Hi, we need a new catalogue part: a centering ring with its seal, for NW40 (KF40) vacuum joints, that also holds when the line goes above atmospheric pressure. Customers purge with nitrogen or get a blocked pump exhaust, and the ordinary ring's seal blows out sideways. Relief valves on these lines open at 4 bar gauge, so it must hold that, and still seal at 1e-7 mbar. Joints see -10 °C in winter and 130 °C bake-outs.

It has to suit ISO 2861 flanges and the usual hinged clamp, tightened by hand. The rims are 55 mm, the faces have a recess 41.2 mm across and 2.5 mm deep, and they must end up 3.9 mm apart. The clamp groove is 9.8 mm wide at the flange rim, narrows by 15° a side going outwards, and its root can be as small as 59 mm. The pipe bore is 40 mm; don't narrow it by more than 0.5 mm, and keep the two pipes in line within 0.75 mm. Overtightening the nut mustn't crush the seal. People fit these behind pumps with one hand, so nothing may drop off when the clamp opens. They should be able to renew whatever wears by hand. Whatever lasts goes through a hot alkaline ultrasonic bath and gets used again.

Plan on 5,000 a year, in batches, at no more than €12 each to make, packed. We have a general machine shop with mills, lathes, presses, sheet metal and welding, plus outside moulders, foundries, finishers and seal stockists. Let me know what you'd do.

## Design

**Two directions of pressure**

The seal is pushed both ways. Under vacuum, 1 bar of air pushes it inward. Under a blocked exhaust, the gas pushes it outward. The relief valve opens at 4 bar gauge; I add 30% for overshoot and rate the ring at 5.2 bar. Rubber between two flat flange faces therefore needs metal on both sides of it.

The gas also pushes the flanges apart. Over a 52 mm circle, 0.52 N/mm² × 2,124 mm² is about 1.1 kN. No ring between the faces can carry that; the clamp must.

My first thought is one solid metal ring with a small O-ring in each face. In a 3.9 mm gap, two 2 mm cords squeezed 22% need grooves 1.56 mm deep, which leaves a 0.78 mm web. Each cord then has only 0.44 mm of squeeze to take up a scratch or a tilted flange, and there are four sealing lines instead of two. One thick O-ring touching both flanges is better. The stock KF40 size, 42 x 5 mm, gives 1.1 mm of squeeze on its free cord. So the layout is an inner ring, an O-ring and an outer ring.

Bonding the rubber to the metal would keep the three together, but it needs a mould, and the customer could not renew the rubber. At 5,000 a year and €12, I buy a catalogue O-ring and let its own spring hold the set together. FKM suits the bake-out, and I order it vacuum grade, 75 Shore A, post-cured and washed.

**Which surface lines up the pipes**

I can centre in the flange recesses or on the rims. A lip in the 41.2 mm recess, with 0.2 mm of play a side and the bore narrowed by the full 0.5 mm allowed, has a wall of only 0.65 mm. With the full 40 mm bore it is 0.4 mm. That is easily dented on a part that is washed and used again. The outer ring has to surround the O-ring anyway, so I extend it over both rims as two skirts. The inner ring then needs no lips.

The skirts are bored to 55.4 mm, 0.2 mm of play a side on a 55 mm rim. The two flanges can be offset by 0.4 mm at most, or 0.6 mm if the bore comes out at its upper limit of 55.6 mm. The band is 58 mm outside and 8 mm wide, so the skirt wall is 1.3 mm. The smallest clamp groove clears it by 0.5 mm radially, or 0.2 mm if the ring hangs to one side by its largest play of 0.3 mm. At the band's corners, where the groove has begun to narrow, about 0.5 mm is left on each side. With the joint closed, each skirt overlaps its rim by 2.05 mm, including a 0.2 mm lead-in chamfer.

**A stop that the nut cannot beat**

The inner ring is 3.9 mm wide with flat ends, and the flanges come to rest on it. Its bore is 40 mm and its outside 44 mm. Allowing for the 0.2 mm edge breaks and the flange recess, each end bears on a band from 41.2 to 43.6 mm, about 160 mm². If I assume a hard-tightened clamp puts 4 kN through it, that is 25 MPa, which 304 stainless carries easily.

Round its outside runs a concave seat of 2.5 mm radius with its root at 43.4 mm. This stretches the 42 mm O-ring by 3.3%, under the 5% I allow, and thins the cord to 4.93 mm. The fitted O-ring stands 0.51 mm proud of each stop face and measures 53.25 mm outside. At the stop it is squeezed 21%.

**Room for the rubber, and a grip on it**

The outer ring's central rib must back the rubber closely and also hold on to it. A plain bore cannot do both. At 52 mm it grips the O-ring, but the section left between the rings is 4 × 3.9 mm plus the seat's 0.5 mm², about 16.1 mm², for 19.1 mm² of cord. The flanges would never reach the stop. To hold all the rubber, a plain bore would have to open to about 53.5 mm, and then it slides off a 53.25 mm O-ring.

So I hollow the rib out. Two lips, rounded to 0.3 mm radius, stand at 52 mm, one on each side of the cord's widest line. Between them is a cradle 2.6 mm wide, with a flat floor at 56 mm and corners of 0.5 mm radius. The lips catch the O-ring by 0.6 mm a side and press 0.1 mm into it, which stops rattling. When the joint closes, the rubber bulges into the cradle.

The thickest cord sets the cradle's depth. Stock cords run up to 5.13 mm. A half-round cradle with its root at 55.2 mm would be full of such a cord even cold, and in a bake-out the rubber would hold the faces up to 0.2 mm off the stop. With the floor at 56 mm there is about 3,300 mm³ of room: 2,570 between the rings and 735 in the cradle. The 5.13 mm cord takes 3,060 mm³. By 150 °C it grows about 6% more than the steel around it, to 3,240 mm³, or 98% of the room. A nominal cord fills about 88% when cold. That is a little fuller than the 85% usual for a groove, and it is what I pay for a close-fitting rib inside these diameters. The band behind the cradle is 1 mm thick. With a 57.5 mm band only 0.75 mm would be left there, so I make it 58 mm.

The rib is 3.8 mm wide, 0.1 mm less than the gap, so it never takes the stop's job. It leaves 0.05 mm a side for rubber to creep through, or 0.1 mm on one side if it lies against a flange.

The outer ring's section is 11.6 mm². At 5.2 bar the gas gives 0.52 × 3.9 × 28 = 57 N of ring tension, or 5 MPa. I estimate at most another 7 MPa from the clamped cord, or 30 MPa with a thick 5.1 mm cord. Each lip is a 0.6 mm wall standing 2 mm above the cradle's floor. At 4 MPa, the most I expect from the rubber, it bends at about 130 MPa. 304 yields at about 200 MPa cold, but at about 140 MPa at 150 °C. That is too close for an estimated load, so the hot rubber's pressure must be worked out before release, and the lips thickened if they need it, with a closer cord to make up for the room they take from the cradle.

**Metal and making**

Aluminium would be strong enough and quicker to cut, but a hot alkaline bath etches it. Both rings are 304 stainless, so they share one tumbling and passivating route.

Both are round, with undercut profiles and close widths, so casting or pressing would still leave the lathe work to do. At this volume I turn them complete on a CNC lathe. The cost aim settles the stock: a solid disc of the outer ring's size weighs about 165 g for a 16 g part, so I start from tube.

The inner ring's seat is cut with a round insert of smaller radius than the seat. The second end is faced in a second holding, to keep the width within 0.05 mm. The outer ring's cradle is contoured with a blade narrower than its 2.6 mm mouth, and its corners are round enough to wash clean. The second skirt is bored in soft jaws that wrap the whole band, because a 1.3 mm wall would go out of round under three small jaws. The corner beside the rib keeps a 0.2 mm tool radius, no larger than the play, so a centred rim clears it.

**Putting it together**

The outer ring lies on a blank flange. The O-ring, unstretched, is 52 mm outside and just passes the lips. The inner ring, wetted with isopropanol, is then pressed into the O-ring; I expect 40 to 80 N by thumb. It snaps into place and spreads the rubber against the lips. To renew the O-ring, the user pushes the inner pair out and rolls the rubber off. The set weighs about 29 g: 24 g of steel and 5.4 g of rubber.

**Check against the brief**

- **4 bar gauge:** met for the outer ring's hoop stress, about 35 MPa at most against 140 MPa hot, but not yet shown for its lips. The joint is to be tested, because the clamp must carry 1.1 kN at 5.2 bar on top of about 1 kN to squeeze the cord, or an estimated 2.3 kN at most with a 5.1 mm cord, and a weak clamp will set the limit; clamp makers have to be asked what theirs carry.
- **1e-7 mbar:** to be tested with helium.
- **-10 to 130 °C:** within the -15 to 150 °C I specify, but to be tested. The thickest cord, when hot, fills the room almost completely.
- **Nut cannot crush the seal:** met cold by the sums above, not yet shown hot. The stop limits the squeeze to 21% with a nominal cord and 23% with a 5.13 mm one, which at 150 °C takes 3,240 of the 3,300 mm³ of room. That margin is small, and leaves out the tolerances of the O-ring's bore and the metal rings. I must add these in, and order a closer cord if the room runs out; then it is to be tested in a bake-out with the thickest cord.
- **Bore:** met, 40 mm ± 0.2 mm, so it narrows the pipe by 0.2 mm at most, of the 0.5 mm allowed.
- **Pipes in line within 0.75 mm:** met if the two skirts, bored in separate holdings, are in line within 0.1 mm; play adds 0.6 mm at worst on 55 mm rims. Two rims 0.05 mm undersize use up the 0.05 mm left, so I need the rims' lower limit, and may have to tighten the skirts' upper one.
- **Flanges and clamp:** met for the clearances above; the stop sets the 3.9 mm gap.
- **Nothing drops off:** not met. The three pieces stay together; the thinnest cord, 4.87 mm, is still caught by 0.5 mm a side, though it does not quite touch the lips and may rattle. But the skirts fit loosely over the rims, so the whole set can fall from a flange that faces down. Before release, one skirt must get a light spring that grips its flange rim. Its shape and force have to be worked out for a 1.3 mm wall; its hold has to be tested on the smallest rims, and it will take some of the skirt's wall and add to the cost.
- **Renewed by hand:** to be tested; no tool is planned, but the push-out force is not yet known.
- **Alkaline bath:** met for both metal rings, with the rubber off.
- **€12:** not costed. Tube stock, a catalogue O-ring and one finishing route serve it, but the turning, finishing, O-ring, spring and packing still have to be priced.

One weak spot remains in handling. Pinched across its diameter, the loose outer ring should start to yield at about 55 N, an estimate still to be tested. The spring will take metal from this ring and lower that figure, so the test needs the ring with its spring, which is not in the model yet. A band thicker than this would help, but it would use up the clearance left in the clamp. A hand can pinch harder than 55 N, so this stays open until a harder-drawn tube or a stiffer section is settled.

design.py (build123d, millimetres) builds the pieces and their assembly, and ends with product, the parts list, where each made piece names the folder of its shop programs. Its other words: bodies: what moves as one, the first standing still; joins: how the copies of a body hold; order: each copy with the way it comes from, and how far; part_of: the larger machine; yearly: how many are made in a year; spec: the ratings, loads, sizes and flows of such a product.

FILE: design.py
"""NW40 overpressure centering ring: an FKM O-ring trapped between two turned stainless rings."""

from math import sqrt

from build123d import *


# KF40 flange joint, ISO 2861. This ring centres on the flange rims, and has no lips for their recesses.
FLANGE_D = 55
FLANGE_GAP = 3.9  # the flanges stop on the inner ring, and squeeze the stretched cord 21 % along the axis
RATED_BAR = 5.2

# The standard KF40 O-ring; an inch cord of 5.33 would overfill the seats
O_RING_D = 42  # free bore
CORD_D = 5

EDGE_BREAK = 0.2

# Inner ring
BORE_D = 40
INNER_D = 44
SEAT_D = 43.4  # root of the concave seat, stretches the O-ring 3.3 %
SEAT_R = CORD_D / 2

# Outer ring
BAND_D = 58  # leaves 1 mm behind the cradle, and clears the smallest clamp groove by 0.5
BAND_W = 8
SKIRT_D = FLANGE_D + 0.4  # centres on the KF40 flange rim
SKIRT_CORNER_R = 0.2  # clears the flange's edge
RIB_D = 52  # the lips stand 0.6 a side inside the stretched O-ring, and press 0.1 into its cord
RIB_W = FLANGE_GAP - 0.1
LIP_R = 0.3  # the full round on each of the rib's two lips
CRADLE_D = 56  # floor between the lips, leaves room for the bulge of a 5.13 cord at 150 °C
CRADLE_R = 0.5  # the cradle's corners, round enough to wash clean

AXIS_Z = BAND_D / 2


def make_inner_ring():
    """Holds the O-ring out against vacuum; its flat faces limit the squeeze."""
    with BuildPart() as ring:
        with BuildSketch(Plane.XZ) as section:
            with Locations((BORE_D / 2, 0)):
                Rectangle((INNER_D - BORE_D) / 2, FLANGE_GAP, align=(Align.MIN, Align.CENTER))
            chamfer(section.vertices(), EDGE_BREAK)
            with Locations((SEAT_D / 2 + SEAT_R, 0)):
                Circle(SEAT_R, mode=Mode.SUBTRACT)
        revolve(axis=Axis.Z)
    return ring.part


def make_outer_ring():
    """A T section: the rib grips the O-ring and backs it against pressure, the skirts take the flanges."""
    with BuildPart() as ring:
        with BuildSketch(Plane.XZ) as section:
            with BuildLine():
                side = Polyline(
                    (BAND_D / 2, 0),
                    (BAND_D / 2, BAND_W / 2),
                    (SKIRT_D / 2, BAND_W / 2),
                    (SKIRT_D / 2, RIB_W / 2),
                    (RIB_D / 2 + LIP_R, RIB_W / 2),
                )
                lip = JernArc(side @ 1, side % 1, LIP_R, 180)
                wall = Line(lip @ 1, (CRADLE_D / 2 - CRADLE_R, RIB_W / 2 - 2 * LIP_R))
                corner = JernArc(wall @ 1, wall % 1, CRADLE_R, -90)
                Polyline(corner @ 1, (CRADLE_D / 2, 0), side @ 0)
            make_face()
            chamfer(section.vertices().group_by(Axis.Y)[-1], EDGE_BREAK)
            fillet(section.vertices().sort_by_distance((SKIRT_D / 2, RIB_W / 2))[0], SKIRT_CORNER_R)
            mirror(about=Plane.XZ)
        revolve(axis=Axis.Z)
    return ring.part


def make_o_ring():
    """As fitted: stretched onto the inner ring's seat, which thins the cord."""
    cord = CORD_D * sqrt((O_RING_D + CORD_D) / (SEAT_D + CORD_D))
    with BuildPart() as ring:
        Torus((SEAT_D + cord) / 2, cord / 2)
    return ring.part


if __name__ == "__main__":
    on_its_rim = Location((0, 0, AXIS_Z), (0, 90, 0))
    assembly = Compound(children=[
        on_its_rim * make_outer_ring(),  # Outer ring-1
        on_its_rim * make_o_ring(),  # O-ring-1
        on_its_rim * make_inner_ring(),  # Inner ring-1
    ])

product = {
    "name": "NW40 overpressure centering ring",
    "yearly": 5000,
    "part_of": "KF40 vacuum flange joint",
    "pieces": {
        "Outer ring": {"folder": "outer_ring", "material": "stainless steel 304", "finish": "stainless steel"},
        "Inner ring": {"folder": "inner_ring", "material": "stainless steel 304", "finish": "stainless steel"},
        # Vacuum grade, 75 Shore A, post-cured and washed by its supplier
        "O-ring": {"bought": f"ORING {O_RING_D}x{CORD_D}", "material": "rubber FKM", "finish": "black rubber", "grams": 5.4},
    },
    "bodies": {"seal": ["Outer ring-1", "O-ring-1", "Inner ring-1"]},
    # The O-ring grips the inner ring by its stretch, and bears on both lips of the outer ring
    "joins": [["Inner ring-1", "O-ring-1", "snap"], ["O-ring-1", "Outer ring-1", "snap"]],
    "order": [
        {"put": ["Outer ring-1"]},  # on a blank flange, which backs the O-ring
        {"put": ["O-ring-1"], "from": [1, 0, 0], "travel": 15},  # unstretched, it slips through the rib
        {"put": ["Inner ring-1"], "from": [1, 0, 0], "travel": 15},  # spreads the O-ring against the lips
    ],
    "spec": {
        "size": [BAND_W, BAND_D, BAND_D],
        "grams": 29,
        "mates": [
            # The trapped type has the KF40 ring's web and O-ring, but no pilot lips
            ["Inner ring-1", "KF40 ring", [-FLANGE_GAP / 2, 0, AXIS_Z], [1, 0, 0]],
            # Each skirt centres a KF40 flange by its rim
            *[["Outer ring-1", f"flange rim socket {FLANGE_D}", [side * RIB_W / 2, 0, AXIS_Z], [side, 0, 0]]
              for side in (1, -1)],
        ],
        "vacuum": ["Inner ring-1", "O-ring-1"],
        "wetted": ["Inner ring-1", "O-ring-1"],
        "meets": ["N2", "air"],
        "mbar": 1e-8,
        "bar": RATED_BAR,
        "bake_c": 150,
        "range_c": [-15, 150],
        "loads": [{"in": "Outer ring-1", "bar": RATED_BAR}],  # the gas bears on it through the O-ring
    },
}
